# Dark-activated lamp and sound robot, soldering kit

**Who and why**
- We supply electronics kits to schools and clubs. Their beginners want a first soldering project that moves.
- The robot stands still in a lit room. In the dark it wanders at random over the floor, flashes lamps and makes popping sounds.

**Goals**
- A beginner solders it with a plain iron and can trace each function from part to part. No programming.
- There is something to practise on before the real circuit.
- The user can set how dark it must be. A room at 50 lux always stops it, and its own lamps don't.

**Targets**
- Volume: 2,000 kits a year.
- Size when built: at most 170 mm long, 140 mm wide and 100 mm high.
- Mass with batteries: at most 200 g.
- Speed while driving: at least 0.3 m/s.
- Main supply: 9 V, from household batteries that are changed without tools.
- Play time: at least one hour per set of batteries.

**Loads and environment**
- Indoors, on smooth hard floors with edges of up to 1 mm.
- A finger presses on the middle with 10 N.
- It is turned over to change batteries. Whatever touches the table first then takes 3.4 N.
- Anything that sticks out takes a 1 N knock from any side.
- It runs into walls and carries on working.
- A beginner's short circuit must not overheat a battery.

## Design

## What the robot has to carry and push

At 200 g the robot weighs 2 N, so the floor asks little of the drive. Hands are the harder load: 10 N on the middle, and 3.4 N on the highest part when the robot lies on its back. A beginner must also be able to follow the circuit, which counts against anything hidden in a chip or a gearbox.

## The circuit board is the chassis

A separate chassis plate would carry the same parts through a second set of screws, and the load doesn't call for it. I use the board itself: 1.6 mm FR4, 79.4 mm square. It travels corner first. Its side corners then lie 112 mm apart and give the drives a wide stance. Moving side first, the drives would have to fit on a 79 mm width.

A 10 N press at the middle, carried at two tyres 91 mm apart, bends the board by 5 x 45.4 = 227 N mm. Over the 112 mm wide section that is about 5 MPa.

Two practice strips break off along the rear edges and leave half holes of 1.8 mm at 3.8 mm pitch. All tracks are on the underside. The small chip parts are fitted there before packing, so the beginner solders only leaded parts, lamps and wires.

## Two supplies

Nine volts from six AA cells weighs 6 x 23 = 138 g, and with the lamps' supply that breaks the mass limit. A 9 V block weighs 46 g. It can't feed the lamps too: three that flash independently, at 0.3 A each, would empty 0.55 Ah in 0.6 h of light, before the motors take their share. So the block feeds the relay and motors, and two AA cells feed the lamps at 3 V.

The block lies on top of the board and the AA holder hangs below. Snapping the block on pushes each terminal with 15 N, 8.5 mm above the board. Each terminal therefore has two legs, 5.08 mm apart, which take 15 x 8.5 / 5.08 = 25 N each.

Resettable fuses of 0.35 A and 1.1 A sit close to where each supply enters. Two stalled motors and the relay draw 0.32 A at the motors' rated 7.5 V, which the first holds. At a full 9 V they would draw 2 x 0.18 + 0.016 = 0.38 A and could trip it, so the voltage that reaches the motors must be measured and the fuse chosen to suit.

## Driving on the motor shafts

Geared motors with 30 mm wheels would work at about 250 rpm, but add gears, wheels and axles. A 20 mm wheel directly on a 5,400 rpm motor would run at 5.7 m/s and push with only 0.04 N. What suits a bare motor is a very small rolling radius.

I tilt each shaft to 65 degrees from the floor and let it run on a rubber ball nose of 3.4 mm. The rolling radius is 1.7 x cos 65 = 0.72 mm, which gives 0.41 m/s at 5,400 rpm. At 45 degrees the radius would be 1.2 mm, with more speed than needed and 40 % less push.

The centre of mass lies about 8 mm behind the shafts: (50 x 20 + 53 x 10 - 250) / 160, where 250 g mm is for the parts in front. A third support 45.5 mm behind the shafts then carries 0.28 N, and each tyre 0.65 N. At a friction of 0.3 the support drags with 0.08 N, or 0.06 mN m at one motor. The motor is rated at 0.4 mN m and stalls at 1.1. The rest is for the scrubbing of the nose and for the thrust washer, and needs a test.

The motors are bought N20 cans. Each bracket is 0.8 mm galvanised steel, laser cut and bent, since 4,000 a year doesn't call for a press tool. A 5.6 N push at the tyre acts 8.2 mm from the knee: 46 N mm on a 13 x 0.8 mm section, or 33 MPa. One tapping screw holds the bracket, and a tab in a slot of the board keeps it from turning.

## A skid instead of a third wheel

A caster would need a pivot and its own bearing. One bronze wire of 1.2 mm, soldered at both ends, does the job. Its heel slides on the floor. From there it rises forward by 4 degrees, so it is 3.2 mm clear under the shafts and can't lift the tyres off at a 1 mm edge. It runs below the gap between the two AA cells, which come out straight down past it with 0.45 mm to spare on each side.

## Random motion without a program

A microcontroller could steer at random, but it needs code and hides the function. I use flasher bulbs with bimetal strips, which drift out of step. Each side lamp shines on a photodarlington beside its cap, which switches that side's motor through two transistors. Both lit, the robot goes straight; one lit, it pivots.

The centre lamp's current runs through a small transformer, and each break makes a piezo pop. A suppressor diode clips the pulse at about 26 V, under the piezo's 30 V.

## Seeing the dark past its own lamps

A photocell forms a divider with 33k and a 500k trimmer. A MOSFET pulls in the relay at a gate voltage of about 2.6 V, so the cell must rise past 13k to 220k, as the user sets it. The robot's own light would then switch it off again. A 22k resistor from the switched supply holds the relay in until the cell falls below roughly 5k to 8k, which I estimate at 14 to 28 lux.

The cell sits at the tip of a 55 mm probe and faces forward, well ahead of all three lamps. Its two 0.8 mm wires are spring steel: a 1 N knock at the tip stresses them to about 550 MPa, which would leave soft copper bent.

## The lamp that takes the robot's weight

The centre lamp stands on two 1 mm spring steel wires under a loose red tube. Lamp and tube are the highest parts, so the robot lies on them at a cell change. With 1.7 N per wire, at worst on the globe, 58 mm ahead of the feet, the stress is 1.7 x 58 / 0.098 = about 1,000 MPa. Spring wire yields at about 1,400 MPa. The solder joints at the feet are the weaker link. They need plated holes, which the model doesn't specify yet.

## Order of assembly and service

The wire link, photodarlingtons, relay and piezo are soldered first, then transistors, trimmer, switch, transformer and battery snap, then the side lamps on their bronze stays. Probe and mast are built on the bench and soldered in whole. The drives are screwed on next, and the motors' four leads soldered while their lands are open. Foam pad, rivet and AA holder with its two leads follow, then the skid, which would otherwise be in the holder's way. Batteries come last. Both kinds change by hand, and one slide switch cuts both supplies.

## Check against the brief

- **Size:** met; 153 mm long, about 118 mm over the motors and their leads, 86 mm high.
- **Mass:** met by estimate, 160 g.
- **Speed:** 0.41 m/s at the rated motor speed with both motors on. Whether scrubbing and thrust stay within the rated torque is to be tested. Pulsing lowers the mean.
- **9 V supply, changed without tools:** met; the right motor's flexible leads pass the block's free end and are moved aside.
- **One hour:** met on the 9 V side, 0.55 Ah / 0.136 A = 4 h. The AA cells at up to 0.9 A are to be tested.
- **Dark level set by the user:** met, with the trimmer.
- **Stops at 50 lux, ignores its own lamps:** to be tested, but missed close to a pale wall, where its own light may still stop it for a moment. The cell must move from the probe to a place behind the lamps and look up through a short dark tube; this dims the room too, so the 33k and the 22k must be found anew by test. The MOSFET's threshold may also lie anywhere from 0.8 to 3 V. At 1 V the relay would hold until the cell fell to 13.2k / 8 = 1.7k, less than its 2k in light, so the MOSFETs must be sorted or be of a closer type. The probe's wires must stay as a closed loop, or the centre lamp's glass meets walls first.
- **Practice, no programming:** no programming is met; the practice strips and their parts aren't in the model yet and must be drawn. Tracing each function isn't shown: the AA holder hides four chip parts and their tracks, so the circuit must be printed on the board's top. How well beginners manage the build is to be tested.
- **10 N press:** met in the board (5 MPa, where FR4 breaks above 300) and brackets (33 MPa, where the steel yields at about 200); how far the small rubber noses flatten, and whether the motors' thrust washers take 5.6 x sin 65 = 5.1 N, is to be tested.
- **3.4 N on its back:** the wires hold; their solder joints are to be tested.
- **1 N knocks:** met in the probe wires; the other wires and all joints are to be tested.
- **Running into walls:** to be tested. The probe hits first, and its wires are stiff end-on.
- **1 mm edges:** the skid clears them going forward; whether the small noses climb them with a run-up is to be tested. From a standstill they can't: a 1.7 mm radius meets the edge at arccos (0.7 / 1.7) = 66 degrees and needs a friction of tan 66 = 2.2, where rubber gives about 1. The robot must get geared motors with 30 mm wheels after all, which need only tan 21 = 0.38 and give 0.39 m/s at 250 rpm. Their gears must lie open, so that a beginner can follow them. The skid's heel, only 0.6 mm in radius, catches sideways on an edge in a pivot and must get a broad, upturned shoe.
- **Short circuits:** missed at the battery terminals, the AA leads and the short tracks before the fuses, which are unprotected; met behind the fuses. The 0.35 A fuse must move into the battery snap, under an insulating cover, and the 1.1 A fuse must replace the link between the AA cells; both become special parts. The push on the snap's legs must bypass its fuse, and whether the two hold up to 0.38 A and 0.9 A where they cool less is to be tested.
- **2,000 a year:** met; only the tyre needs a mould.

The model that follows has none of these changes yet. No kit may go out before all are made; until then these targets stay missed.

design.py (build123d, millimetres) builds the pieces and their assembly, and ends with product, the parts list, where each made piece names the folder of its shop programs. Its other words: bodies: what moves as one, the first standing still; joins: how the copies of a body hold; joints: a tree, each at 0 in the pose drawn; holds_by: the pair that keeps a setting, or hand, or load; rolls: how it runs on the floor; cables: drawn only; order: each copy with the way it comes from, and how far; show: about six seconds of the product at work; along: threaded on before the wire is fixed; in_place: wound, tied or threaded where it sits; yearly: how many are made in a year; spec: the ratings, loads, sizes and flows of such a product; drives: what moves each axis. Part 1 of 2:

FILE: design.py
"""Dark-activated lamp and sound robot: a circuit board that runs on two slanted motor shafts."""
import math

from build123d import *


def sin(degrees):
    return math.sin(math.radians(degrees))


def cos(degrees):
    return math.cos(math.radians(degrees))


def tan(degrees):
    return math.tan(math.radians(degrees))


UP = (Align.CENTER, Align.CENTER, Align.MIN)
DOWN = (Align.CENTER, Align.CENTER, Align.MAX)
SIDES = (-1, 1)  # left, right

# Board: a square that travels corner first
BOARD_SIDE = 79.4
BOARD_T = 1.6
BOARD_CORNER = BOARD_SIDE / math.sqrt(2)
BITE_D, BITE_PITCH, BITES = 1.8, 3.8, 19  # what is left of the perforation along both rear edges
SCREW_X = 47.5
SCREW_HOLE = 3.1
SPARE_D, SPARE_HOLES = 0.8, [(-10.5, -6.5), (11.5, -34.5), (14, -36.5)]
LEAD_END = -BOARD_T - 1.2  # leads are clipped 1.2 under the board
GRID = 2.54

# Motor: N20 can, 12 x 10 x 15, boss 4, two M1.6 holes 9 apart
MOTOR_D, MOTOR_FLATS, MOTOR_L = 12, 10, 15
CAN_L = 13.2
CAN_WALL, CAN_FRONT = 0.5, 1
BOSS_D, BOSS_H = 4, 0.8
FACE_SCREW, FACE_PITCH, FACE_DEPTH = 1.6, 9, 2
REAR_BOSS_D, REAR_BOSS_H = 5, 1.1
CAP_SPIGOT, CAP_WALL = 1, 0.8
BUSH_D, BUSH_L = 2.8, 1.5
MAGNET_BORE, MAGNET_W, MAGNET_FROM, MAGNET_L = 8, 7, 2.6, 8
STACK_D, STACK_FROM, STACK_L = 7.6, 3.8, 5.6
COMMUTATOR_D, COMMUTATOR_L = 2.6, 2.4
TAG_X, TAG_W, TAG_T, TAG_L = 4.2, 1.5, 0.3, 2
SHAFT_D, SHAFT_L = 1.5, 4.5

# Tyre: a closed cap that bottoms on the shaft's end and runs on its ball nose
TYRE_D, TYRE_L = 3.4, 5.2
TYRE_BORE, TYRE_GRIP, TYRE_LEAD = 1.3, 3.2, 0.3  # as moulded; the shaft stretches the bore by 15 %
TYRE_FROM = SHAFT_L - TYRE_GRIP  # from the motor's face to its mouth
NOSE_AT = TYRE_L - TYRE_D / 2  # from there to the ball's middle

# Motor bracket: an eye under the board with a tab that clocks it, a leg folded back, a foot for the motor
TILT = 65  # of leg and shaft against the floor
BRACKET_T, BRACKET_W, BRACKET_R = 0.8, 13, 1
KNEE = 6.1  # from the screw to where the outer faces of eye and leg meet
LEG = 27.5  # from there to the motor's face
EYE_R, EYE_HOLE = 3.6, 2.2  # core hole for an ST2.9 tapping screw (DIN 7975)
TAB_W, TAB_Y, TAB_H = 2, 5.9, 2.8  # the tab stands beside the screw, in line with the eye's end
TAB_X = TAB_W / 2 - EYE_R
TAB_SLOT = (3.4, TAB_W + 0.2)  # its slot in the board
TAB_SLOT_Y = TAB_Y - BRACKET_R / 2  # the slot takes the tab's bend too
MOTOR_OFF = 6  # from the leg to the shaft
PILOT_D, FACE_HOLE = 4.2, 1.8

# Heights: the noses of the tyres stand on the floor
UNDER = (LEG + TYRE_FROM + NOSE_AT) * sin(TILT) + MOTOR_OFF * cos(TILT) + TYRE_D / 2
TOP = UNDER + BOARD_T

# Skid: its heel slides on the floor, its toe rides 4.8 clear; a knee at each end stops in the mouth of its hole and sets the height
SKID_D, SKID_R, SKID_HOLE = 1.2, 3, 1.4
SKID_FRONT, SKID_NOSE = -47, 9.5
SKID_TOE, SKID_REAR, SKID_RISE = -24, 44, 4
SKID_STEP, SKID_KNEE = 4.5, 60  # how far the knees step out, and their angle

# Lamp: flasher bulb G4.5 with an E10 cap (IEC 60061: 9.5 across, pitch 1.81); lengths from the globe's middle
GLOBE_D, GLASS_WALL = 14, 0.4
E10_D, E10_PITCH, E10_DEPTH, E10_ROOT_R, E10_TURNS = 9.5, 1.81, 0.5, 0.7, 3
COLLAR_FROM, THREAD_FROM, SHELL_END, LAMP_END = 6, 10.5, 16.5, 19
NECK_D, CONTACT_D = 7.8, 3.4
BEAD_D, BEAD_AT = 3.4, 4.5
SHELL_CHAMFER, SHOULDER = 0.8, 35  # the globe runs into the cap as a cone of this half angle
LAMP_X, LAMP_Y, LAMP_YAW, LAMP_RISE = 39.5, -24.5, 45, 7  # side lamps: the cap's end lies on the board, the globe rises clear of its edge
LAMP_Z = (SHELL_END - SHELL_CHAMFER) * sin(LAMP_RISE) + E10_D / 2 * cos(LAMP_RISE)

# Tinned spring wire that carries the side lamps and the probe
WIRE_D, WIRE_R = 0.8, 2
GUARD_D, GUARD_BORE, GUARD_L, GUARD_FROM = 1.2, 0.7, 35, 7  # a sleeve, stretched on, keeps the probe's two wires apart
STAY_H, STAY_ARM, STAY_BACK, STAY_ASIDE = 5.2, 5.5, 13, 3.5
LINK_D, LINK_SPAN, LINK_R = 0.6, 6 * GRID, 1

# Mast: two spring steel wires carry the centre lamp; a straw is captive on them, lies on them, and is drawn centred
MAST_X, MAST_Y = 9, 2.5
MAST_D, MAST_WALL, MAST_L, MAST_LEAN = 6.8, 0.4, 58, 35
MAST_WIRE_D = 1
MAST_WIRE_X = 1.6
MAST_KINK = 0.6  # the wires begin to lean this far above the board
CROOK, LAMP_DROOP, LAMP_GAP = 59, 15, 6  # along the mast to the wires' bend; the lamp's slope; on to its contact
JOG_FROM, JOG_TO, SHELL_WIRE_END = 3.5, 6.5, 12.5  # from that bend along the lamp

# Probe
PROBE_X, PROBE_Y, PROBE_YAW = 2, -39.5, -5
PROBE_Z, PROBE_R, PROBE_L = 7, 4, 55
PROBE_KINK, PROBE_ASIDE, PROBE_AHEAD = 1.6, 3.6, 3  # it rises, leans out, then runs level
SLEEVE_D, SLEEVE_BORE = 4.8, 4
PROBE_WIRE_X = 1.4
CDS_D, CDS_FLATS, CDS_T, CDS_GAP = 5.2, 4.2, 2, 0.3
CDS_LEAD_D, CDS_LEAD_L = 0.5, 10

# 9 V battery (IEC 6LR61: within 26.5 x 17.5 x 48.5, terminals 12.7 apart) and its snap
BLOCK_W, BLOCK_T, BLOCK_L = 26, 17, 44
BLOCK_X, BLOCK_Y = -14.5, 20  # middle of the end that has the terminals
BLOCK_R, BLOCK_RIM, BLOCK_RECESS = 2, 1.2, 0.5  # the jacket is rolled over both ends
SEAM_W, SEAM_DEPTH = 0.6, 0.2  # and is seamed along one narrow side
STUD_PITCH, STUD_D, STUD_NECK, STUD_H, SOCKET_D = 12.7, 5.8, 5.2, 3.3, 8.2
SNAP_GAP = 4.2  # from the battery's case to the snap's plate
SNAP_W, SNAP_H, SNAP_T = 25, 14, 2
SNAP_TAB_W, SNAP_TAB_T, SNAP_TAB_GAP, SNAP_LEG_W, SNAP_RIVET = 10.5, 0.8, 2, 1, 3.5
SNAP_FOOT = 2 * GRID  # between the two legs of each contact
BLOCK_Z = BLOCK_T / 2
SNAP_LEG_X = BLOCK_X - SNAP_GAP - SNAP_T - SNAP_TAB_GAP - SNAP_TAB_T / 2

# Holder for two AA cells (IEC LR6), lengthwise under the board
CELL_D, CELL_L = 14.3, 50.3
HOLDER_L, HOLDER_W, HOLDER_H, HOLDER_FLOOR, HOLDER_END = 58, 33, 15, 1.2, 1.5
HOLDER_LIP, HOLDER_HOLE, HOLDER_HOLE_X = 11.5, 3.2, 10
CELL_PITCH, CELL_BED = 16.4, 14.6
CELL_Z = HOLDER_FLOOR + CELL_BED / 2
CONTACT_T, BUTTON_H, EYELET_D, EYELET_OUT = 0.4, 0.5, 2.4, 1
PAD_SIDE, PAD_T, PAD_R, PAD_Y = 25, 2, 2, 22  # foam tape
PAD_TONGUE = 10  # its tongue lies round the rivet
RIVET_HEAD_D, RIVET_HEAD_H = 6.6, 2.4  # a split nylon rivet, on which the holder is located and snapped
RIVET_D, RIVET_BARB, RIVET_NOSE, RIVET_SPLIT = 3, 3.8, 2.6, 1
RIVET_HOLE = 4  # in board and pad, which its barb passes
RIVET_GRIP = BOARD_T + PAD_T + HOLDER_FLOOR

# Leaded parts
TO92_D, TO92_T, TO92_H, LEAD_D = 4.8, 3.7, 4.8, 0.45
DRIVE_LEGS, RELAY_LEGS = 6.2, 2.7  # free length of the transistors' leads
DOME_D, DOME_H, DOME_RIM, DOME_RIM_H = 4.8, 6.8, 6, 1.8
DOME_X, DOME_Y = 24.8, -22
RELAY = (14.2, 7.3, 7)
SWITCH, SWITCH_LEVER, SWITCH_TRAVEL = (15.5, 5, 5), (4, 3.5, 2.5), 3
SWITCH_WAFER = (13, 0.8, 3.8)
CORE, COIL, TRANSFORMER_AT = (10, 4.6, 9), (6.4, 8.6, 4.6), (38.5, 1.2, -45)
TRIMMER_D, TRIMMER_Z, TRIMMER_T, TRIMMER_SWING = 8, 2.2, 0.9, 110
PIEZO_D, PIEZO_H, PIEZO_FEET = 12, 9.5, 1
HOOKUP_D = 1.2

# Chip parts: length, width, height
CHIP_RESISTOR, CHIP_CAPACITOR, CHIP_FUSE = (3.2, 1.6, 0.6), (3.2, 1.6, 1.2), (3.2, 1.6, 0.8)  # size 1206
CHIP_DIODE, DIODE_LEADS = (2.7, 1.7, 1.1), (3.7, 0.7, 0.15)  # SOD-123 and SMF


def pair(pitch):
    return [(-pitch / 2, 0), (pitch / 2, 0)]


# Pins of each kind of part, in its own coordinates
TO92_PINS = [(-GRID, 0), (0, 0), (GRID, 0)]  # emitter, base, collector; or source, gate, drain
DOME_PINS = pair(GRID)  # collector, emitter
# Polarised signal relay (Omron G6S-2): pins 1 (coil plus), 3, 4, 5, 8, 9, 10 and 12 (coil minus)
RELAY_PINS = [(k * GRID, -GRID) for k in (-2, 0, 1, 2)] + [(k * GRID, GRID) for k in (2, 1, 0, -2)]
SWITCH_PINS = [(k * SWITCH_TRAVEL, y * GRID / 2) for y in (1, -1) for k in (-1, 0, 1)]
TRANSFORMER_PINS = [(x * GRID, y * 3) for y in SIDES for x in SIDES]
TRIMMER_PINS = [(5.5, -2.5), (-4.5, 0), (5.5, 2.5)]
PIEZO_PINS = pair(3 * GRID)
SNAP_PINS = [(x, y) for y in (0, SNAP_FOOT) for x, _ in pair(STUD_PITCH)]  # plus, minus, plus, minus


def side_lamp(side):
    """The globe's middle, with z toward the crown and x toward the board's side corner."""
    return Plane((side * LAMP_X, LAMP_Y, TOP + LAMP_Z), x_dir=(side * cos(LAMP_YAW), sin(LAMP_YAW), 0),
                 z_dir=(side * sin(LAMP_YAW) * cos(LAMP_RISE), -cos(LAMP_YAW) * cos(LAMP_RISE), sin(LAMP_RISE)))


def stays(side):
    """Foot and heading of the stay across a side lamp's contact, and of the one along its shell."""
    lamp = side_lamp(side)
    outward = Vector(lamp.z_dir.X, lamp.z_dir.Y).normalized()
    behind = (LAMP_END + WIRE_D / 2 + (STAY_H - LAMP_Z) * sin(LAMP_RISE)) / cos(LAMP_RISE)
    contact = lamp.origin + lamp.x_dir * STAY_ASIDE - outward * behind
    shell = lamp.origin + lamp.x_dir * (E10_D + WIRE_D) / 2 - outward * STAY_BACK
    return [(foot.X, foot.Y, math.degrees(math.atan2(way.Y, way.X))) for foot, way in ((contact, -lamp.x_dir), (shell, outward))]


# The board's layout: x, y, turn, pins, hole
LAYOUT = {
    "SW1": (-36.5, 10.3, 45, SWITCH_PINS, 0.9),
    "K1": (0.8, -26, 180, RELAY_PINS, 0.8),
    "RV1": (-10, -36.8, -35, TRIMMER_PINS, 1.2),
    "L1": (*TRANSFORMER_AT, TRANSFORMER_PINS[:2], 0.8),  # the transformer's low winding
    "L2": (*TRANSFORMER_AT, TRANSFORMER_PINS[2:], 0.8),  # and its high one
    "LS1": (0, 45, 0, PIEZO_PINS, 0.9),
    "Q1": (-17, -20, 0, TO92_PINS, 0.8),
    "Q2": (-17, -15, 0, TO92_PINS, 0.8),
    "Q3": (14.2, -28, 0, TO92_PINS, 0.8),
    "Q4": (12.4, -22, 0, TO92_PINS, 0.8),
    "Q5": (6.3, -34.5, 150, TO92_PINS, 0.8),
    "Q6": (-DOME_X, DOME_Y, 90, DOME_PINS, 0.8),
    "Q7": (DOME_X, DOME_Y, -90, DOME_PINS, 0.8),
    "R6": (PROBE_X, PROBE_Y, PROBE_YAW, pair(2 * PROBE_WIRE_X), 1),  # the CdS cell
    "J1": (SNAP_LEG_X, BLOCK_Y, -90, SNAP_PINS, 1.5),
    "BT2": (-27.5, 7, -45, pair(2 * GRID), 0.9),  # the AA holder's leads: plus, minus
    "J3": (0, 0, 0, [stay[:2] for stay in stays(-1)], 1),  # the lamps: contact, shell
    "J4": (0, 0, 0, [stay[:2] for stay in stays(1)], 1),
    "J5": (MAST_X, MAST_Y - MAST_KINK * tan(MAST_LEAN), 0, pair(2 * MAST_WIRE_X), 1.2),
    "M1": (0, 0, 0, [(-3.5, -12.3), (-22, -4.7)], 0.9),  # the motors: red lead, black lead
    "M2": (0, 0, 0, [(-1, -12.3), (17, -6)], 0.9),
    "W1": (20, -18, 90, pair(LINK_SPAN), 0.8),
    "H1": (0, 0, 0, [(0, SKID_FRONT), (0, SKID_REAR)], SKID_HOLE),  # the skid
}
# Chip parts on the copper side: x, y, the way from pad 1 to pad 2, piece
CHIPS = {
    "F1": (-29.5, 19.5, 225, "Motor fuse"),
    "F2": (-29.5, 11.5, 180, "Lamp fuse"),
    "R1": (-11.5, -31.2, 180, "Divider resistor"),
    "R7": (-5.6, -32.2, -90, "Feedback resistor"),
    "C1": (2, -43, 0, "Delay capacitor"),
    "R2": (-1.5, -19, 180, "Sensor resistor"),
    "R4": (13.8, -11, 0, "Sensor resistor"),
    "R3": (-23.5, -15.5, 90, "Base resistor"),
    "R5": (23.5, -14.5, 90, "Base resistor"),
    "D1": (7.9, -26, -90, "Flyback diode"),
    "D2": (-12.5, -9.5, 180, "Flyback diode"),
    "D3": (10.5, -7, 0, "Flyback diode"),
    "D4": (0, 37, 180, "Clamp diode"),
}
SCREW_HOLES = pair(2 * SCREW_X)
TAB_SLOTS = [(side * (SCREW_X + TAB_X), side * TAB_SLOT_Y) for side in SIDES]


def pads(ref):
    """Where a part's pins go through the board."""
    x, y, turn, pins, _ = LAYOUT[ref]
    return [(x + u * cos(turn) - v * sin(turn), y + u * sin(turn) + v * cos(turn)) for u, v in pins]


def on_board(ref):
    x, y, turn, *_ = LAYOUT[ref]
    return Pos(x, y, TOP) * Rot(0, 0, turn)


def under_board(piece):
    """The places of a chip part's copies."""
    return [Pos(x, y, UNDER) * Rot(0, 0, turn) for x, y, turn, name in CHIPS.values() if name == piece]


def bites(side):
    """Middles of the half holes along one rear edge, from the side corner to the rear one."""
    steps = [(k - (BITES - 1) / 2) * BITE_PITCH for k in range(BITES)]
    return [(side * (BOARD_CORNER / 2 - s * cos(45)), BOARD_CORNER / 2 + s * sin(45)) for s in steps]


def bent_wire(corners, d, radius):
    with BuildPart() as wire:
        with BuildLine() as path:
            FilletPolyline(*corners, radius=radius)
        with BuildSketch(Plane(corners[0], z_dir=Vector(corners[1]) - Vector(corners[0]))):
            Circle(d / 2)
        sweep(path=path.wire())
    return wire.part


def turned(profile):
    """A solid of revolution about z from its (r, z) corners."""
    with BuildPart() as part:
        with BuildSketch(Plane.XZ):
            Polygon(*profile, align=None)
        revolve(axis=Axis.Z)
    return part.part


def straight_leads(pins, top, d=LEAD_D):
    with BuildPart() as leads:
        with Locations(*[(x, y, LEAD_END) for x, y in pins]):
            Cylinder(d / 2, top - LEAD_END, align=UP)
    return leads.part


# ---------------------------------------------------------------- made pieces

def make_circuit_board():
    with BuildPart() as board:
        with BuildSketch():
            Rectangle(BOARD_SIDE, BOARD_SIDE, rotation=45)
            with Locations(*bites(-1), *bites(1)):
                Circle(BITE_D / 2, mode=Mode.SUBTRACT)
            with Locations(*TAB_SLOTS):
                SlotOverall(*TAB_SLOT, rotation=90, mode=Mode.SUBTRACT)
        extrude(amount=BOARD_T)
        with Locations(*SCREW_HOLES):
            Hole(SCREW_HOLE / 2)
        Hole(RIVET_HOLE / 2)
        with Locations(*SPARE_HOLES):
            Hole(SPARE_D / 2)
        for ref, (*_, hole) in LAYOUT.items():
            with Locations(*pads(ref)):
                Hole(hole / 2)
    return board.part


# The bracket's origin is the screw hole, on the face that lies against the board; x points outward.
LEG_WAY = Vector(-cos(TILT), 0, -sin(TILT))
LEG_OUT = Vector(sin(TILT), 0, -cos(TILT))
MOTOR_FACE = Plane(Vector(KNEE, 0, 0) + LEG_WAY * LEG + LEG_OUT * MOTOR_OFF, x_dir=(0, 1, 0), z_dir=LEG_WAY)
EYE_FLAT = KNEE - (BRACKET_R + BRACKET_T) / tan(TILT / 2)  # where the fold begins
EYE_END = EYE_FLAT - BRACKET_T  # where the eye has the strip's full width
EYE_OUTLINE = [(0, EYE_R), (EYE_END, BRACKET_W / 2)]  # the eye's flank
TAB_FLAT = TAB_Y - BRACKET_T / 2 - BRACKET_R  # where the tab's bend begins


def make_motor_bracket():
    knee = Vector(KNEE - BRACKET_T / 2 / tan(TILT / 2), 0, -BRACKET_T / 2)
    heel = Vector(KNEE, 0, 0) + LEG_WAY * (LEG + BRACKET_T / 2) - LEG_OUT * BRACKET_T / 2
    with BuildPart() as bracket:
        with BuildLine() as middle:
            FilletPolyline((EYE_END, 0, knee.Z), knee, heel, heel + LEG_OUT * (MOTOR_OFF + BRACKET_T / 2),
                           radius=BRACKET_R + BRACKET_T / 2)
        with BuildSketch(Plane.YZ.offset(EYE_END)):
            with Locations((0, knee.Z)):
                Rectangle(BRACKET_W, BRACKET_T)
        sweep(path=middle.wire())
        with BuildSketch():  # eye
            Polygon(*[(x, -y) for x, y in EYE_OUTLINE], *EYE_OUTLINE[::-1], align=None)
            Circle(EYE_R)
            Rectangle(EYE_R, EYE_R, align=(Align.MAX, Align.MIN))
            with Locations((EYE_FLAT, 0)):
                Rectangle(EYE_R, BRACKET_W, align=(Align.MIN, Align.CENTER), mode=Mode.SUBTRACT)
        extrude(amount=-BRACKET_T)
        with BuildLine() as tab:
            FilletPolyline((TAB_X, EYE_R, knee.Z), (TAB_X, TAB_Y, knee.Z), (TAB_X, TAB_Y, TAB_H), radius=BRACKET_R + BRACKET_T / 2)
        with BuildSketch(Plane.XY.offset(TAB_H)):
            with Locations((TAB_X, TAB_Y)):
                Rectangle(TAB_W, BRACKET_T)
        sweep(path=tab.wire())
        with BuildSketch(MOTOR_FACE):  # the foot ends round and flat, as the can does
            Circle(BRACKET_W / 2)
            Rectangle(BRACKET_W, MOTOR_FLATS, mode=Mode.INTERSECT)
        extrude(amount=BRACKET_T)
        Hole(EYE_HOLE / 2, depth=BRACKET_T)
        with BuildSketch(MOTOR_FACE):
            Circle(PILOT_D / 2)
            with Locations(*pair(FACE_PITCH)):
                Circle(FACE_HOLE / 2)
        extrude(amount=BRACKET_T, mode=Mode.SUBTRACT)
    return bracket.part


def make_tyre():
    with BuildPart() as tyre:
        Cylinder(TYRE_D / 2, NOSE_AT, align=UP)
        with Locations((0, 0, NOSE_AT)):
            Sphere(TYRE_D / 2)
        with Locations(Plane.YX):
            CounterSinkHole(TYRE_BORE / 2, TYRE_BORE / 2 + TYRE_LEAD, TYRE_GRIP, 90)
    return tyre.part


SKID_HEEL_Y = SKID_REAR + SKID_STEP
SKID_HEEL_Z = SKID_D / 2 + SKID_R * (1 - 1 / cos(SKID_RISE) - tan(SKID_RISE))
SKID_SEAT = math.sqrt((SKID_R - SKID_D / 2) ** 2 - (SKID_R - SKID_HOLE / 2) ** 2)  # a knee's bend begins this far inside its hole
SKID_KNEE_Z = UNDER + SKID_SEAT - SKID_R * tan(SKID_KNEE / 2)


def skid_knee(y, way):
    return [(0, y, TOP), (0, y, SKID_KNEE_Z), (0, y + way * SKID_STEP, SKID_KNEE_Z - SKID_STEP / tan(SKID_KNEE))]


SKID_PATH = [*skid_knee(SKID_FRONT, -1), (0, SKID_FRONT - SKID_STEP, TOP - SKID_NOSE),
             (0, SKID_TOE, SKID_HEEL_Z + (SKID_HEEL_Y - SKID_TOE) * tan(SKID_RISE)), (0, SKID_HEEL_Y, SKID_HEEL_Z), *skid_knee(SKID_REAR, 1)[::-1]]


def make_skid():
    return bent_wire(SKID_PATH, SKID_D, SKID_R)


STAY_PATH = [(0, 0, LEAD_END), (0, 0, STAY_H), (STAY_ARM, 0, STAY_H)]


def make_lamp_stay():
    return bent_wire(STAY_PATH, WIRE_D, WIRE_R)


LINK_PATH = [(-LINK_SPAN / 2, 0, LEAD_END), (-LINK_SPAN / 2, 0, LINK_R), (LINK_SPAN / 2, 0, LINK_R), (LINK_SPAN / 2, 0, LEAD_END)]


def make_wire_link():
    return bent_wire(LINK_PATH, LINK_D, LINK_R)


def make_mast():
    with BuildPart() as mast:
        with BuildSketch(Plane.XY.offset(MAST_L)):
            Circle(MAST_D / 2)
            Circle(MAST_D / 2 - MAST_WALL, mode=Mode.SUBTRACT)
        extrude(amount=-MAST_L - MAST_D)
        split(bisect_by=Plane((0, 0, 0), z_dir=(-sin(MAST_LEAN), 0, cos(MAST_LEAN))))  # the foot stands flat on the board
    return mast.part


# The mast wires' origin is the mast's foot; CROOK_PLANE has z along the centre lamp.
CROOK_PLANE = Plane((0, -CROOK * sin(MAST_LEAN), CROOK * cos(MAST_LEAN)), x_dir=(1, 0, 0), z_dir=(0, -cos(LAMP_DROOP), -sin(LAMP_DROOP)))


def mast_path(x, arm):
    y = -MAST_KINK * tan(MAST_LEAN)
    return [(x, y, LEAD_END), (x, y, MAST_KINK), *[tuple(CROOK_PLANE.from_local_coords((u, 0, w))) for u, w in [(x, 0), *arm]]]


BEHIND_CONTACT, BESIDE_SHELL = LAMP_GAP - MAST_WIRE_D / 2, (E10_D + MAST_WIRE_D) / 2
CONTACT_PATH = mast_path(-MAST_WIRE_X, [(-MAST_WIRE_X, BEHIND_CONTACT), (CONTACT_D / 2, BEHIND_CONTACT)])
SHELL_PATH = mast_path(MAST_WIRE_X, [(MAST_WIRE_X, JOG_FROM), (BESIDE_SHELL, JOG_TO), (BESIDE_SHELL, SHELL_WIRE_END)])


def make_mast_contact_wire():
    return bent_wire(CONTACT_PATH, MAST_WIRE_D, WIRE_R)


def make_mast_shell_wire():
    return bent_wire(SHELL_PATH, MAST_WIRE_D, WIRE_R)


PROBE_BENDS = [(0, 0, PROBE_KINK), (PROBE_ASIDE, -PROBE_AHEAD, PROBE_Z)]
PROBE_PATH = [(0, 0, LEAD_END), *PROBE_BENDS, (PROBE_ASIDE, CDS_T - PROBE_L, PROBE_Z)]


def make_probe_wire():
    return bent_wire(PROBE_PATH, WIRE_D, PROBE_R)


# The pad's origin is the rivet; this is the right half of its outline.
PAD_HALF = [(PAD_TONGUE / 2, -PAD_TONGUE / 2), (PAD_TONGUE / 2, PAD_Y - PAD_SIDE / 2), (PAD_SIDE / 2, PAD_Y - PAD_SIDE / 2), (PAD_SIDE / 2, PAD_Y + PAD_SIDE / 2)]
PAD_OUTLINE = [*PAD_HALF, *[(-x, y) for x, y in PAD_HALF[::-1]]]


def make_holder_pad():
    with BuildPart() as pad:
        with BuildSketch() as outline:
            Polygon(*PAD_OUTLINE, align=None)
            fillet(outline.vertices(), PAD_R)
        extrude(amount=PAD_T)
        Hole(RIVET_HOLE / 2)
    return pad.part


# ---------------------------------------------------------------- motor (face at z = 0, shaft toward +z)

def can_outline(inset, z):
    with BuildSketch(Plane.XY.offset(z)) as outline:
        Circle(MOTOR_D / 2 - inset)
        Rectangle(MOTOR_D, MOTOR_FLATS - 2 * inset, mode=Mode.INTERSECT)
    return outline.sketch


CAP_FLOOR = -MOTOR_L + CAP_WALL
BRUSH_Z = CAP_FLOOR + 1


def make_motor_can():
    with BuildPart() as can:
        extrude(can_outline(0, 0), amount=-CAN_L)
        fillet(can.faces().sort_by(Axis.Z)[-1].edges(), 1)
        extrude(can_outline(CAN_WALL, -CAN_FRONT), amount=-CAN_L, mode=Mode.SUBTRACT)
        Cylinder(BOSS_D / 2, BOSS_H, align=UP)
        chamfer(can.faces().sort_by(Axis.Z)[-1].edges(), 0.3)
        Hole(BUSH_D / 2)
        with Locations(*[(x, y, -CAN_FRONT) for x, y in pair(FACE_PITCH)]):
            Cylinder(FACE_SCREW / 2 + 0.4, FACE_DEPTH - CAN_FRONT, align=DOWN)  # drawn collars
        with Locations(*pair(FACE_PITCH)):
            Hole(FACE_SCREW / 2, depth=FACE_DEPTH)
    return can.part


def make_motor_magnets():
    with BuildPart() as magnets:
        with BuildSketch(Plane.XY.offset(-MAGNET_FROM)):
            Circle(MOTOR_D / 2 - CAN_WALL)
            Circle(MAGNET_BORE / 2, mode=Mode.SUBTRACT)
            Rectangle(MOTOR_D, MAGNET_W, mode=Mode.INTERSECT)
        extrude(amount=-MAGNET_L)
    return magnets.part


def make_motor_cap():
    with BuildPart() as cap:
        extrude(can_outline(0, -CAN_L), amount=CAN_L - MOTOR_L)
        chamfer(cap.faces().sort_by(Axis.Z)[0].edges(), 0.3)
        extrude(can_outline(CAN_WALL, -CAN_L), amount=CAP_SPIGOT)
        extrude(can_outline(CAN_WALL + CAP_WALL, CAP_FLOOR), amount=MOTOR_L, mode=Mode.SUBTRACT)
        with Locations((0, 0, -MOTOR_L)):
            Cylinder(REAR_BOSS_D / 2, REAR_BOSS_H, align=DOWN)
        with Locations((0, 0, CAP_FLOOR)):
            Cylinder(BUSH_D / 2, BUSH_L, align=DOWN, mode=Mode.SUBTRACT)
        with Locations(*[(x, y, CAP_FLOOR) for x, y in pair(2 * TAG_X)]):
            Box(TAG_T, TAG_W, CAP_WALL, align=DOWN, mode=Mode.SUBTRACT)
    return cap.part


def make_motor_bushes():
    with BuildPart() as bushes:
        with Locations((0, 0, BOSS_H), (0, 0, CAP_FLOOR)):
            Cylinder(BUSH_D / 2, BUSH_L, align=DOWN)
        Hole(SHAFT_D / 2 + 0.02)
    return bushes.part


def make_motor_brush():
    """A solder tag through the cap, and the leaf that bears on the commutator."""
    with BuildPart() as brush:
        with Locations((TAG_X, 0, -MOTOR_L - TAG_L)):
            Box(TAG_T, TAG_W, BRUSH_Z + 0.5 + MOTOR_L + TAG_L, align=UP)
        with BuildSketch(Plane.XY.offset(BRUSH_Z)):
            with Locations((TAG_X, COMMUTATOR_D / 2)):
                Rectangle(TAG_X + 1, 0.15, align=(Align.MAX, Align.MIN))
            with Locations((TAG_X, 0)):
                Rectangle(TAG_T, COMMUTATOR_D / 2 + 0.15, align=(Align.CENTER, Align.MIN))
        extrude(amount=0.5, both=True)
    return brush.part


def rotor_poles():
    with BuildSketch(Plane.XY.offset(-STACK_FROM)) as poles:
        Circle(STACK_D / 2)
        Circle(STACK_D / 2 - 0.6, mode=Mode.SUBTRACT)
        with PolarLocations(STACK_D / 2, 3, start_angle=60):
            Rectangle(2, 1.2, mode=Mode.SUBTRACT)
        with PolarLocations(0, 3):
            Rectangle(STACK_D / 2 - 0.3, 1, align=(Align.MIN, Align.CENTER))
        Circle(1.1)
    return poles.sketch


def make_motor_rotor():
    """Shaft, three-pole stack, and the thrust washers at both bushes."""
    with BuildPart() as rotor:
        with Locations((0, 0, SHAFT_L)):
            Cylinder(SHAFT_D / 2, SHAFT_L - CAP_FLOOR + BUSH_L - 0.2, align=DOWN)
        chamfer(rotor.faces().sort_by(Axis.Z)[-1].edges(), 0.2)
        extrude(rotor_poles(), amount=-STACK_L)
        with Locations((0, 0, CAP_FLOOR + 0.15), (0, 0, BOSS_H - BUSH_L - 0.25)):
            Cylinder(1.1, 0.3)
    return rotor.part


def make_motor_windings():
    with BuildPart() as windings:
        with Locations((0, 0, -STACK_FROM - STACK_L / 2)):
            with PolarLocations(2.05, 3):
                Box(1.5, 2.8, STACK_L + 2)
        fillet(windings.edges().group_by(Axis.Z)[0] + windings.edges().group_by(Axis.Z)[-1], 0.5)
        extrude(rotor_poles(), amount=-STACK_L, mode=Mode.SUBTRACT)
        with BuildSketch(Plane.XY.offset(CAP_FLOOR + 0.3)):  # commutator
            Circle(COMMUTATOR_D / 2)
            Circle(SHAFT_D / 2, mode=Mode.SUBTRACT)
            with PolarLocations(COMMUTATOR_D / 2, 3):
                Rectangle(0.4, 0.15, mode=Mode.SUBTRACT)
        extrude(amount=COMMUTATOR_L)
    return windings.part


# ---------------------------------------------------------------- lamp (globe's middle at the origin, cap toward -z)

NECK_END = COLLAR_FROM + 3


def make_lamp_glass():
    with BuildPart() as glass:
        with BuildSketch(Plane.XZ):
            for inset, mode in ((0, Mode.ADD), (GLASS_WALL, Mode.SUBTRACT)):
                r = GLOBE_D / 2 - inset
                Circle(r, mode=mode)
                with Locations((0, -r * sin(SHOULDER))):
                    Trapezoid(2 * r * cos(SHOULDER), COLLAR_FROM - inset - r * sin(SHOULDER), 90 - SHOULDER, rotation=180, align=(Align.CENTER, Align.MIN), mode=mode)
                Rectangle(NECK_D - 2 * inset, NECK_END - inset, align=(Align.CENTER, Align.MAX), mode=mode)
            split(bisect_by=Plane.YZ)
        revolve(axis=Axis.Z)
        with Locations((0, 0, -NECK_END)):
            Cylinder(0.3, GLASS_WALL, align=UP, mode=Mode.SUBTRACT)
    return glass.part


def thread_groove():
    """One turn of the cap's rolled thread."""
    r = E10_D / 2 - E10_DEPTH + E10_ROOT_R
    with BuildPart() as groove:
        with BuildLine():
            Helix(E10_PITCH, E10_PITCH, r)
        with BuildSketch(Plane.XZ):
            with Locations((r, 0)):
                Circle(E10_ROOT_R)
        sweep(is_frenet=True)
    return groove.part


def make_lamp_cap():
    r, bore = E10_D / 2, NECK_D / 2
    with BuildPart() as cap:
        with BuildSketch(Plane.XZ):
            Polygon((bore, -COLLAR_FROM), (r, -COLLAR_FROM), (r, SHELL_CHAMFER - SHELL_END), (r - SHELL_CHAMFER, -SHELL_END), (bore - 0.6, -SHELL_END),
                    (bore - 0.6, -NECK_END), (bore, -NECK_END), align=None)
        revolve(axis=Axis.Z)
        with Locations(*[(0, 0, -THREAD_FROM - (k + 1) * E10_PITCH) for k in range(E10_TURNS)]):
            add(thread_groove(), mode=Mode.SUBTRACT)
    return cap.part


def make_lamp_insulator():
    return turned([(0, -SHELL_END), (E10_D / 2 - 1, -SHELL_END), (CONTACT_D / 2 + 0.3, 1 - LAMP_END), (0, 1 - LAMP_END)])


def make_lamp_contact():
    return turned([(0, 1 - LAMP_END), (CONTACT_D / 2 + 0.2, 1 - LAMP_END), (CONTACT_D / 2 - 0.2, -LAMP_END), (0, -LAMP_END)])


def make_lamp_mount():
    """Glass bead, two lead wires with the filament between them, and the bimetal strip."""
    with BuildPart() as mount:
        with Locations((0, 0, -BEAD_AT)):
            Sphere(BEAD_D / 2)
        with Locations(*[(x, y, GLASS_WALL - NECK_END) for x, y in pair(2)]):
            Cylinder(0.15, NECK_END, align=UP)
        with Locations(Location((0, 0, 0), (0, 90, 0))):
            Cylinder(0.1, 2)
        with Locations((0, 0.8, -BEAD_AT)):
            Box(0.6, 0.15, BEAD_AT + 3.5, align=UP)
    return mount.part


# ---------------------------------------------------------------- probe

def make_probe_sleeve():
    with BuildPart() as sleeve:
        with BuildLine() as path:
            FilletPolyline((0, 0, 0), *PROBE_BENDS, (PROBE_ASIDE, -PROBE_L, PROBE_Z), radius=PROBE_R)
        with BuildSketch():
            Circle(SLEEVE_D / 2)
            Circle(SLEEVE_BORE / 2, mode=Mode.SUBTRACT)
        sweep(path=path.wire())
    return sleeve.part


def make_wire_sleeve():
    with BuildPart() as sleeve:
        with BuildSketch():
            Circle(GUARD_D / 2)
            Circle(GUARD_BORE / 2, mode=Mode.SUBTRACT)
        extrude(amount=GUARD_L)
    return sleeve.part


def make_cds_cell():
    with BuildPart() as cell:
        with BuildSketch():
            Circle(CDS_D / 2)
            Rectangle(CDS_D, CDS_FLATS, mode=Mode.INTERSECT)
        extrude(amount=CDS_T)
        fillet(cell.faces().sort_by(Axis.Z)[-1].edges(), 0.4)
        with Locations(*pair(2 * PROBE_WIRE_X)):
            Cylinder(CDS_LEAD_D / 2, CDS_LEAD_L, align=DOWN)
    return cell.part


# ---------------------------------------------------------------- 9 V battery and snap

def stud():
    r, neck = STUD_D / 2, STUD_NECK / 2
    return turned([(0, 0), (r + 0.6, 0), (r + 0.6, 0.4), (neck, 0.4), (neck, 2), (r, 2.4), (r, 2.8), (neck - 0.1, STUD_H), (0, STUD_H)])


def socket():
    r, neck, floor = STUD_D / 2, STUD_NECK / 2, SNAP_GAP - STUD_H
    with BuildPart() as cup:
        with BuildSketch(Plane.XZ):
            Polygon((0, 0), (r + 0.6, 0), (r + 0.6, 2.2), (SOCKET_D / 2, 2.6), (SOCKET_D / 2, STUD_H), (r + 0.2, STUD_H), (neck, 2.6), (neck, 2.2),
                    (r, 1.8), (r, floor), (0, floor), align=None)
        revolve(axis=Axis.Z)
        with Locations((0, 0, floor + 0.3)):
            with PolarLocations(r, 6):
                Box(3, 0.5, STUD_H, align=UP, mode=Mode.SUBTRACT)  # six spring fingers
    return cup.part


def make_battery():
    minus, plus = pair(STUD_PITCH)
    with BuildPart() as battery:
        with BuildSketch():
            RectangleRounded(BLOCK_W, BLOCK_T, BLOCK_R)
        extrude(amount=-BLOCK_L)
        fillet(battery.edges().group_by(Axis.Z)[0] + battery.edges().group_by(Axis.Z)[-1], 0.6)
        with BuildSketch(Plane.XY.offset(-BLOCK_RECESS), Plane.XY.offset(-BLOCK_L)):
            RectangleRounded(BLOCK_W - 2 * BLOCK_RIM, BLOCK_T - 2 * BLOCK_RIM, BLOCK_R - BLOCK_RIM)
        extrude(amount=BLOCK_RECESS, mode=Mode.SUBTRACT)
        with Locations((-BLOCK_W / 2, 0, -BLOCK_L / 2)):
            Box(2 * SEAM_DEPTH, SEAM_W, BLOCK_L - 2 * BLOCK_RIM, mode=Mode.SUBTRACT)
        with Locations(minus, plus):
            Cylinder(STUD_D / 2 + 0.6, BLOCK_RECESS, align=DOWN)
        with Locations(plus):
            add(stud())
        with Locations(minus):
            add(socket())
    return battery.part


# The snap's pieces lie about the plate's face, with z toward the battery and y up.
def make_snap_plate():
    with BuildPart() as plate:
        with BuildSketch():
            RectangleRounded(SNAP_W, SNAP_H, 3)
            with Locations(*pair(STUD_PITCH)):
                Circle(SNAP_RIVET / 2, mode=Mode.SUBTRACT)
        extrude(amount=-SNAP_T)
    return plate.part


def snap_contact(terminal):
    with BuildPart() as contact:
        add(terminal)
        Cylinder(SNAP_RIVET / 2, SNAP_T, align=DOWN)
        with Locations((0, 0, -SNAP_T)):
            Cylinder(STUD_D / 2, SNAP_TAB_GAP, align=DOWN)
        with BuildSketch(Plane.XY.offset(-SNAP_T - SNAP_TAB_GAP)) as tab:
            with Locations((0, -BLOCK_Z)):
                Rectangle(SNAP_TAB_W, BLOCK_Z + SNAP_H / 2 - 1, align=(Align.CENTER, Align.MIN))
                fillet(tab.vertices().group_by(Axis.Y)[-1], 3)
                Rectangle(SNAP_LEG_W, -LEAD_END, align=(Align.CENTER, Align.MAX))
        extrude(amount=-SNAP_TAB_T)
        with Locations((0, 0, -SNAP_T - SNAP_TAB_GAP - SNAP_TAB_T)):
            Cylinder(STUD_NECK / 2, SNAP_TAB_T, align=DOWN)  # the rivet's head
        fillet(contact.faces().sort_by(Axis.Z)[0].edges(), 0.6)
        with Locations((0, -BLOCK_Z, -SNAP_T - SNAP_TAB_GAP)):  # a foot with a second leg takes the push on the battery
            Box(SNAP_TAB_W, SNAP_TAB_T, SNAP_FOOT, align=(Align.CENTER, Align.MIN, Align.MIN))
            with Locations((0, 0, SNAP_FOOT)):
                Box(SNAP_LEG_W, -LEAD_END, SNAP_TAB_T, align=(Align.CENTER, Align.MAX, Align.MAX))
    return contact.part


def make_snap_stud():
    return snap_contact(stud())


def make_snap_socket():
    return snap_contact(socket())


# ---------------------------------------------------------------- AA holder (back at z = 0, cells along x)

HOLDER_INSIDE = HOLDER_L / 2 - HOLDER_END
CELL_PLUS = HOLDER_INSIDE - CONTACT_T - BUTTON_H  # how far from the middle a cell's pip lies


def make_holder_tray():
    with BuildPart() as tray:
        with BuildSketch():
            RectangleRounded(HOLDER_L, HOLDER_W, 1)
        extrude(amount=HOLDER_H)
        with BuildSketch(Plane.YZ):
            with Locations(*[(y, CELL_Z) for y, _ in pair(CELL_PITCH)]):
                Circle(CELL_BED / 2)
            with Locations((0, HOLDER_LIP)):
                Rectangle(HOLDER_W, HOLDER_H, align=(Align.CENTER, Align.MIN))
        extrude(amount=HOLDER_INSIDE, both=True, mode=Mode.SUBTRACT)
        with Locations(*[(x, y, HOLDER_FLOOR) for x, y in pair(2 * HOLDER_HOLE_X)]):
            Box(8, 5.7, HOLDER_H, align=UP, mode=Mode.SUBTRACT)  # room for a rivet or a screw's head
            Hole(HOLDER_HOLE / 2)
        with Locations((HOLDER_INSIDE, 0, CELL_Z - 3)):
            Box(CONTACT_T, CELL_PITCH, HOLDER_H, align=(Align.MAX, Align.CENTER, Align.MIN), mode=Mode.SUBTRACT)
        with Locations(*[(0, y, CELL_Z - 2) for y, _ in pair(HOLDER_W)]):
            Box(18, 6, HOLDER_H, align=UP, mode=Mode.SUBTRACT)  # room for a finger
        with BuildSketch(Plane.YZ):
            with Locations(*[(y, CELL_Z) for y, _ in pair(CELL_PITCH)]):
                Circle(EYELET_D / 2)
        extrude(amount=HOLDER_L, both=True, mode=Mode.SUBTRACT)
    return tray.part


# The holder's contacts lie on the inside of an end wall, with z toward the cell.
def eyelet():
    r = EYELET_D / 2
    return turned([(0, CONTACT_T), (4, CONTACT_T), (4, 0), (r, 0), (r, -HOLDER_END), (r + 0.6, -HOLDER_END), (r + 0.6, -HOLDER_END - 0.4),
                   (0.6, -HOLDER_END - EYELET_OUT), (0, -HOLDER_END - EYELET_OUT)])


def make_holder_button():
    with BuildPart() as button:
        add(eyelet())
        Cylinder(2, CONTACT_T + BUTTON_H, align=UP)
    return button.part


def make_holder_spring():
    rise = HOLDER_INSIDE + CELL_PLUS - CELL_L - CONTACT_T  # drawn 0.3 into the cell
    with BuildPart() as spring:
        with BuildLine():
            coil = Helix(pitch=rise / 3, height=rise, radius=3.2, center=(0, 0, CONTACT_T), cone_angle=-20)
        with BuildSketch(Plane(coil @ 0, z_dir=coil % 0)):
            Circle(0.3)
        sweep(is_frenet=True)
        add(eyelet())
    return spring.part


def make_holder_link():
    with BuildPart() as link:
        with BuildSketch():
            Rectangle(5, CELL_PITCH)
            with Locations(*[(0, y) for y, _ in pair(CELL_PITCH)]):
                Circle(4, mode=Mode.SUBTRACT)
        extrude(amount=CONTACT_T)
    return link.part


def make_aa_cell():
    r = CELL_D / 2
    return turned([(0, 0), (r - 0.4, 0), (r, 0.5), (r, CELL_L - 1.7), (r - 0.4, CELL_L - 1.2), (2.55, CELL_L - 1.2), (2.55, CELL_L), (0, CELL_L)])


# ---------------------------------------------------------------- leaded parts (board's top at z = 0)

def make_transistor():
    with BuildPart() as case:
        with BuildSketch():
            Circle(TO92_D / 2)
            with Locations((0, TO92_D / 2)):
                Rectangle(TO92_D, TO92_T, align=(Align.CENTER, Align.MAX), mode=Mode.INTERSECT)
        extrude(amount=TO92_H)
        chamfer(case.faces().sort_by(Axis.Z)[-1].edges(), 0.2)
    return case.part


def spread_lead(free):
    return bent_wire([(GRID, 0, LEAD_END), (GRID, 0, 0.4), (GRID / 2, 0, free - 0.8), (GRID / 2, 0, free)], LEAD_D, 0.6)


def make_drive_outer_lead():
    return spread_lead(DRIVE_LEGS)


def make_drive_base_lead():
    return straight_leads([(0, 0)], DRIVE_LEGS)


def make_relay_outer_lead():
    return spread_lead(RELAY_LEGS)


def make_relay_base_lead():
    return straight_leads([(0, 0)], RELAY_LEGS)


def make_photodarlington():
    with BuildPart() as dome:
        Cylinder(DOME_RIM / 2, DOME_RIM_H, align=UP)
        fillet(dome.faces().sort_by(Axis.Z)[-1].edges(), 0.4)
        Cylinder(DOME_D / 2, DOME_H - DOME_D / 2, align=UP)
        with Locations((0, 0, DOME_H - DOME_D / 2)):
            Sphere(DOME_D / 2)
        add(straight_leads(DOME_PINS, 0))
    return dome.part


def make_relay():
    with BuildPart() as relay:
        Box(*RELAY, align=UP)
        fillet(relay.edges().group_by(Axis.Z)[-1] + relay.edges().filter_by(Axis.Z), 0.3)
        add(straight_leads(RELAY_PINS, 0))
    return relay.part


def make_switch_frame():
    length, width, height = SWITCH
    with BuildPart() as frame:
        Box(*SWITCH, align=UP)
        fillet(frame.edges().filter_by(Axis.X).group_by(Axis.Z)[-1], 0.4)
        with Locations((0, width / 2, height / 2)):
            Box(SWITCH_LEVER[0] + SWITCH_TRAVEL, 3, SWITCH_LEVER[2] + 0.2, mode=Mode.SUBTRACT)
        add(make_switch_wafer(), mode=Mode.SUBTRACT)
        with Locations(*[(x, -width / 2, height / 2) for x, _ in pair(length - 2)]):
            Box(2, 0.3, height / 2, align=(Align.CENTER, Align.MAX, Align.CENTER))  # tabs, folded over the wafer
        add(straight_leads(SWITCH_PINS, 0, 0.6))
    return frame.part


def make_switch_wafer():
    with BuildPart() as wafer:
        with Locations((0, -SWITCH[1] / 2, SWITCH[2] / 2)):
            Box(*SWITCH_WAFER, align=(Align.CENTER, Align.MIN, Align.CENTER))
    return wafer.part


def make_switch_lever():
    length, reach, height = SWITCH_LEVER
    with BuildPart() as lever:
        with Locations((0, SWITCH[1] / 2 - 1.45, SWITCH[2] / 2)):
            Box(length, reach + 1.45, height, align=(Align.CENTER, Align.MIN, Align.CENTER))
        with Locations((0, SWITCH[1] / 2 + reach, SWITCH[2] / 2)):
            with GridLocations(1.2, 0, 3, 1):
                Cylinder(0.3, height, mode=Mode.SUBTRACT)
    return lever.part


COIL_Z = CORE[2] / 2
CHEEK = 0.5


def make_transformer_core():
    """The taped E-I stack and the taped winding that passes through it."""
    with BuildPart() as core:
        Box(*CORE, align=UP)
        fillet(core.edges().filter_by(Axis.Y), 1)
        with Locations((0, 0, COIL_Z)):
            Box(COIL[0] + 2 * CHEEK, CORE[1], COIL[2] + 2 * CHEEK, mode=Mode.SUBTRACT)
        with BuildSketch(Plane.XY.offset(COIL_Z)):
            RectangleRounded(COIL[0], COIL[1], 2)
        extrude(amount=COIL[2] / 2, both=True)
    return core.part


def make_transformer_bobbin():
    with BuildPart() as bobbin:
        with BuildSketch(Plane.XY.offset(COIL_Z + COIL[2] / 2), Plane.XY.offset(COIL_Z - COIL[2] / 2 - CHEEK)):
            RectangleRounded(COIL[0] + 2 * CHEEK, COIL[1], 1.5)
        extrude(amount=CHEEK)
        with Locations(*[(0, side * (COIL[1] + CORE[1]) / 4, 0) for side in SIDES]):
            Box(COIL[0] + 2 * CHEEK, (COIL[1] - CORE[1]) / 2, COIL_Z - COIL[2] / 2 - CHEEK, align=UP)  # pin rails
        with Locations(*[(side * (COIL[0] + CHEEK) / 2, 0, COIL_Z) for side in SIDES]):
            Box(CHEEK, CORE[1] + 0.6, COIL[2])
        add(straight_leads(TRANSFORMER_PINS, 0))
    return bobbin.part


TRIMMER_TOP = TRIMMER_Z + TRIMMER_T


def make_trimmer_wafer():
    with BuildPart() as wafer:
        with BuildSketch(Plane.XY.offset(TRIMMER_Z)):
            Circle(TRIMMER_D / 2)
            Rectangle(TRIMMER_PINS[0][0] - 0.3, TRIMMER_D, align=(Align.MIN, Align.CENTER))
            Circle(1.05, mode=Mode.SUBTRACT)
        extrude(amount=TRIMMER_T)
    return wafer.part


def make_trimmer_terminals():
    with BuildPart() as terminals:
        for x, y in TRIMMER_PINS:
            way = Align.MAX if x > 0 else Align.MIN
            with Locations((x, y, LEAD_END)):
                Box(0.6, 0.8, -LEAD_END, align=UP)
            with Locations((x, y, 0)):
                Box(0.6, 2.2, TRIMMER_TOP + 0.3 if x > 0 else TRIMMER_Z, align=UP)
            with Locations((x, y, TRIMMER_TOP if x > 0 else TRIMMER_Z - 0.3)):
                Box(2.6, 2.2, 0.3, align=(way, Align.CENTER, Align.MIN))  # folded onto the wafer
        with Locations(*[(x - 1.6, y, TRIMMER_TOP + 0.3) for x, y in TRIMMER_PINS[::2]]):
            Hole(0.45, depth=0.3)  # staked to the track
    return terminals.part


def make_trimmer_wiper():
    with BuildPart() as wiper:
        add(turned([(0, TRIMMER_Z - 0.4), (1.5, TRIMMER_Z - 0.4), (1.5, TRIMMER_Z), (1, TRIMMER_Z), (1, TRIMMER_TOP), (2.2, TRIMMER_TOP),
                    (3.2, TRIMMER_TOP + 0.7), (3.2, TRIMMER_TOP + 1.1), (1.9, TRIMMER_TOP + 1.1), (1.4, TRIMMER_TOP + 0.4), (0, TRIMMER_TOP + 0.4)]))
        with Locations((0, 0, TRIMMER_TOP + 0.4)):
            with PolarLocations(0, 2, angular_range=180):
                Box(0.9, 5, 1, align=UP, mode=Mode.SUBTRACT)  # screwdriver cross
            Cylinder(1, 0.4, align=UP)  # the hollow rivet that it turns on
        Hole(0.5)
    return wiper.part


def make_piezo_speaker():
    with BuildPart() as piezo:
        with Locations((0, 0, PIEZO_FEET)):
            Cylinder(PIEZO_D / 2, PIEZO_H, align=UP)
        fillet(piezo.faces().sort_by(Axis.Z)[-1].edges(), 0.6)
        with Locations((0, 0, PIEZO_FEET + PIEZO_H)):
            Hole(1, depth=3)  # sound port
        with Locations(*PIEZO_PINS):
            Cylinder(1, PIEZO_FEET, align=UP)
        add(straight_leads(PIEZO_PINS, 0, 0.6))
    return piezo.part


# ---------------------------------------------------------------- chip parts (board's underside at z = 0)

def chip(sizes):
    with BuildPart() as body:
        Box(*sizes, align=DOWN)
        chamfer(body.faces().sort_by(Axis.Z)[0].edges(), 0.1)
    return body.part


def make_chip_resistor():
    return chip(CHIP_RESISTOR)


def make_chip_capacitor():
    return chip(CHIP_CAPACITOR)


def make_chip_fuse():
    return chip(CHIP_FUSE)


def make_chip_diode():
    with BuildPart() as diode:
        add(chip(CHIP_DIODE))
        Box(*DIODE_LEADS, align=DOWN)
    return diode.part


# ---------------------------------------------------------------- fasteners

def pan_screw(d, length, head_d, head_h, point=None):
    with BuildPart() as screw:
        Cylinder(head_d / 2, head_h, align=UP)
        fillet(screw.faces().sort_by(Axis.Z)[-1].edges(), 0.55 * head_h)
        taper, tip = point or (d / 8, 0.75 * d)
        add(turned([(0, 0), (0, -length), (tip / 2, -length), (d / 2, taper - length), (d / 2, 0)]))
        with BuildSketch(Plane.XY.offset(head_h)):
            Rectangle(d, d / 4)
            Rectangle(d / 4, d)
        extrude(amount=-head_h / 2, mode=Mode.SUBTRACT)
    return screw.part


def make_bracket_screw():
    return pan_screw(2.9, 6.5, 5.5, 2.4, point=(2.3, 0.6))


def make_motor_screw():
    return pan_screw(FACE_SCREW, 2.5, 3.2, 1.3)

def make_holder_rivet():
    r, barb, tip = RIVET_D / 2, RIVET_BARB / 2, -RIVET_GRIP - RIVET_NOSE
    with BuildPart() as rivet:
        add(turned([(0, 0), (0, tip), (r - 0.5, tip), (barb, -RIVET_GRIP - 0.4), (barb, -RIVET_GRIP), (r, -RIVET_GRIP), (r, 0)]))
        with Locations((0, 0, tip)):
            Box(RIVET_BARB, RIVET_D - 0.6, -tip, align=UP, mode=Mode.INTERSECT)
            Box(RIVET_SPLIT, RIVET_D, -tip - 0.6, align=UP, mode=Mode.SUBTRACT)
        Cylinder(RIVET_HEAD_D / 2, RIVET_HEAD_H, align=UP)
        fillet(rivet.faces().sort_by(Axis.Z)[-1].edges(), 0.55 * RIVET_HEAD_H)
    return rivet.part


# ---------------------------------------------------------------- places

BRACKETS = [Pos(side * SCREW_X, 0, UNDER) * Rot(0, 0, 90 - 90 * side) for side in SIDES]
MOTORS = [bracket * MOTOR_FACE.location for bracket in BRACKETS]
MAST_FOOT = Pos(MAST_X, MAST_Y, TOP)
LAMPS = [*(side_lamp(side).location for side in SIDES), MAST_FOOT * CROOK_PLANE.location * Pos(0, 0, LAMP_GAP + LAMP_END)]
BATTERY = Plane((BLOCK_X, BLOCK_Y, TOP + BLOCK_Z), x_dir=(0, 1, 0), z_dir=(-1, 0, 0)).location
SNAP = Plane((BLOCK_X - SNAP_GAP, BLOCK_Y, TOP + BLOCK_Z), x_dir=(0, 1, 0), z_dir=(1, 0, 0)).location
HOLDER = Plane((0, HOLDER_HOLE_X, UNDER - PAD_T), x_dir=(0, 1, 0), z_dir=(0, 0, -1)).location
DRIVE_TRANSISTORS = [on_board(ref) for ref in ("Q1", "Q2", "Q3", "Q4")]


def holder_end(end, row):
    """On the inside of the holder's front (-1) or rear (1) wall, at the left (-1) or right (1) cell."""
    return HOLDER * Pos(end * HOLDER_INSIDE, row * CELL_PITCH / 2, CELL_Z) * Rot(0, -90 * end, 0)


if __name__ == "__main__":
    bracket, tyre, stay, probe_wire = make_motor_bracket(), make_tyre(), make_lamp_stay(), make_probe_wire()
    can, magnets, cap, bushes, brush = make_motor_can(), make_motor_magnets(), make_motor_cap(), make_motor_bushes(), make_motor_brush()
    rotor, windings = make_motor_rotor(), make_motor_windings()
    glass, lamp_cap, insulator, contact, mount = make_lamp_glass(), make_lamp_cap(), make_lamp_insulator(), make_lamp_contact(), make_lamp_mount()
    transistor, dome = make_transistor(), make_photodarlington()
    resistor, capacitor, fuse, diode = make_chip_resistor(), make_chip_capacitor(), make_chip_fuse(), make_chip_diode()
    outer_lead, base_lead, short_lead = make_drive_outer_lead(), make_drive_base_lead(), make_relay_outer_lead()
    button, spring, cell = make_holder_button(), make_holder_spring(), make_aa_cell()
    screw, motor_screw = make_bracket_screw(), make_motor_screw()
    assembly = Compound(children=[
        Pos(0, 0, UNDER) * make_circuit_board(),  # Circuit board-1
        *[place * bracket for place in BRACKETS],  # Motor bracket
        *[place * Pos(0, 0, BOARD_T) * screw for place in BRACKETS],  # Bracket screw
        *[place * can for place in MOTORS],  # Motor can
        *[place * magnets for place in MOTORS],  # Motor magnets
        *[place * cap for place in MOTORS],  # Motor cap
        *[place * bushes for place in MOTORS],  # Motor bushes
        *[place * Rot(0, 0, turn) * brush for place in MOTORS for turn in (0, 180)],  # Motor brush
        *[place * rotor for place in MOTORS],  # Motor rotor
        *[place * windings for place in MOTORS],  # Motor windings
        *[place * Pos(x, y, BRACKET_T) * motor_screw for place in MOTORS for x, y in pair(FACE_PITCH)],  # Motor screw
        *[place * Pos(0, 0, TYRE_FROM) * tyre for place in MOTORS],  # Tyre
        Pos(0, 0, 0) * make_skid(),  # Skid-1
        *[place * glass for place in LAMPS],  # Lamp glass
        *[place * lamp_cap for place in LAMPS],  # Lamp cap
        *[place * insulator for place in LAMPS],  # Lamp insulator
        *[place * contact for place in LAMPS],  # Lamp contact
        *[place * mount for place in LAMPS],  # Lamp mount
        *[Pos(x, y, TOP) * Rot(0, 0, turn) * stay for side in SIDES for x, y, turn in stays(side)],  # Lamp stay
        MAST_FOOT * Rot(MAST_LEAN, 0, 0) * Rot(0, 0, -90) * make_mast(),  # Mast-1
        MAST_FOOT * make_mast_contact_wire(),  # Mast contact wire-1
        MAST_FOOT * make_mast_shell_wire(),  # Mast shell wire-1
        *[on_board("R6") * Pos(x, y, 0) * probe_wire for x, y in pair(2 * PROBE_WIRE_X)],  # Probe wire
        on_board("R6") * Pos(PROBE_ASIDE - PROBE_WIRE_X, -GUARD_FROM, PROBE_Z) * Rot(90, 0, 0) * make_wire_sleeve(),  # Wire sleeve-1
        on_board("R6") * make_probe_sleeve(),  # Probe sleeve-1
        on_board("R6") * Pos(PROBE_ASIDE, -PROBE_L - CDS_GAP, PROBE_Z - (WIRE_D + CDS_LEAD_D) / 2) * Rot(90, 0, 0) * make_cds_cell(),  # CdS cell-1
        on_board("W1") * make_wire_link(),  # Wire link-1
        *[place * fuse for place in under_board("Motor fuse")],  # Motor fuse
        *[place * fuse for place in under_board("Lamp fuse")],  # Lamp fuse
        *[place * resistor for place in under_board("Divider resistor")],  # Divider resistor
        *[place * resistor for place in under_board("Feedback resistor")],  # Feedback resistor
        *[place * resistor for place in under_board("Sensor resistor")],  # Sensor resistor
        *[place * resistor for place in under_board("Base resistor")],  # Base resistor
        *[place * capacitor for place in under_board("Delay capacitor")],  # Delay capacitor
        *[place * diode for place in under_board("Flyback diode")],  # Flyback diode
        *[place * diode for place in under_board("Clamp diode")],  # Clamp diode
        *[place * Pos(0, 0, DRIVE_LEGS) * transistor for place in DRIVE_TRANSISTORS],  # Drive transistor
        *[place * Rot(0, 0, turn) * outer_lead for place in DRIVE_TRANSISTORS for turn in (0, 180)],  # Drive outer lead
        *[place * base_lead for place in DRIVE_TRANSISTORS],  # Drive base lead
        on_board("Q5") * Pos(0, 0, RELAY_LEGS) * transistor,  # Relay transistor-1
        *[on_board("Q5") * Rot(0, 0, turn) * short_lead for turn in (0, 180)],  # Relay outer lead
        on_board("Q5") * make_relay_base_lead(),  # Relay base lead-1
        *[on_board(ref) * dome for ref in ("Q6", "Q7")],  # Photodarlington
        on_board("K1") * make_relay(),  # Relay-1
        on_board("SW1") * make_switch_frame(),  # Switch frame-1
        on_board("SW1") * make_switch_wafer(),  # Switch wafer-1
        on_board("SW1") * Pos(-SWITCH_TRAVEL / 2, 0, 0) * make_switch_lever(),  # Switch lever-1
        on_board("L1") * make_transformer_core(),  # Transformer core-1
        on_board("L1") * make_transformer_bobbin(),  # Transformer bobbin-1
        on_board("RV1") * make_trimmer_wafer(),  # Trimmer wafer-1
        on_board("RV1") * make_trimmer_terminals(),  # Trimmer terminals-1
        on_board("RV1") * make_trimmer_wiper(),  # Trimmer wiper-1
        on_board("LS1") * make_piezo_speaker(),  # Piezo speaker-1
        SNAP * make_snap_plate(),  # Snap plate-1
        SNAP * Pos(-STUD_PITCH / 2, 0, 0) * make_snap_stud(),  # Snap stud-1
        SNAP * Pos(STUD_PITCH / 2, 0, 0) * make_snap_socket(),  # Snap socket-1
        BATTERY * make_battery(),  # Battery-1
        Pos(0, 0, UNDER - PAD_T) * make_holder_pad(),  # Holder pad-1
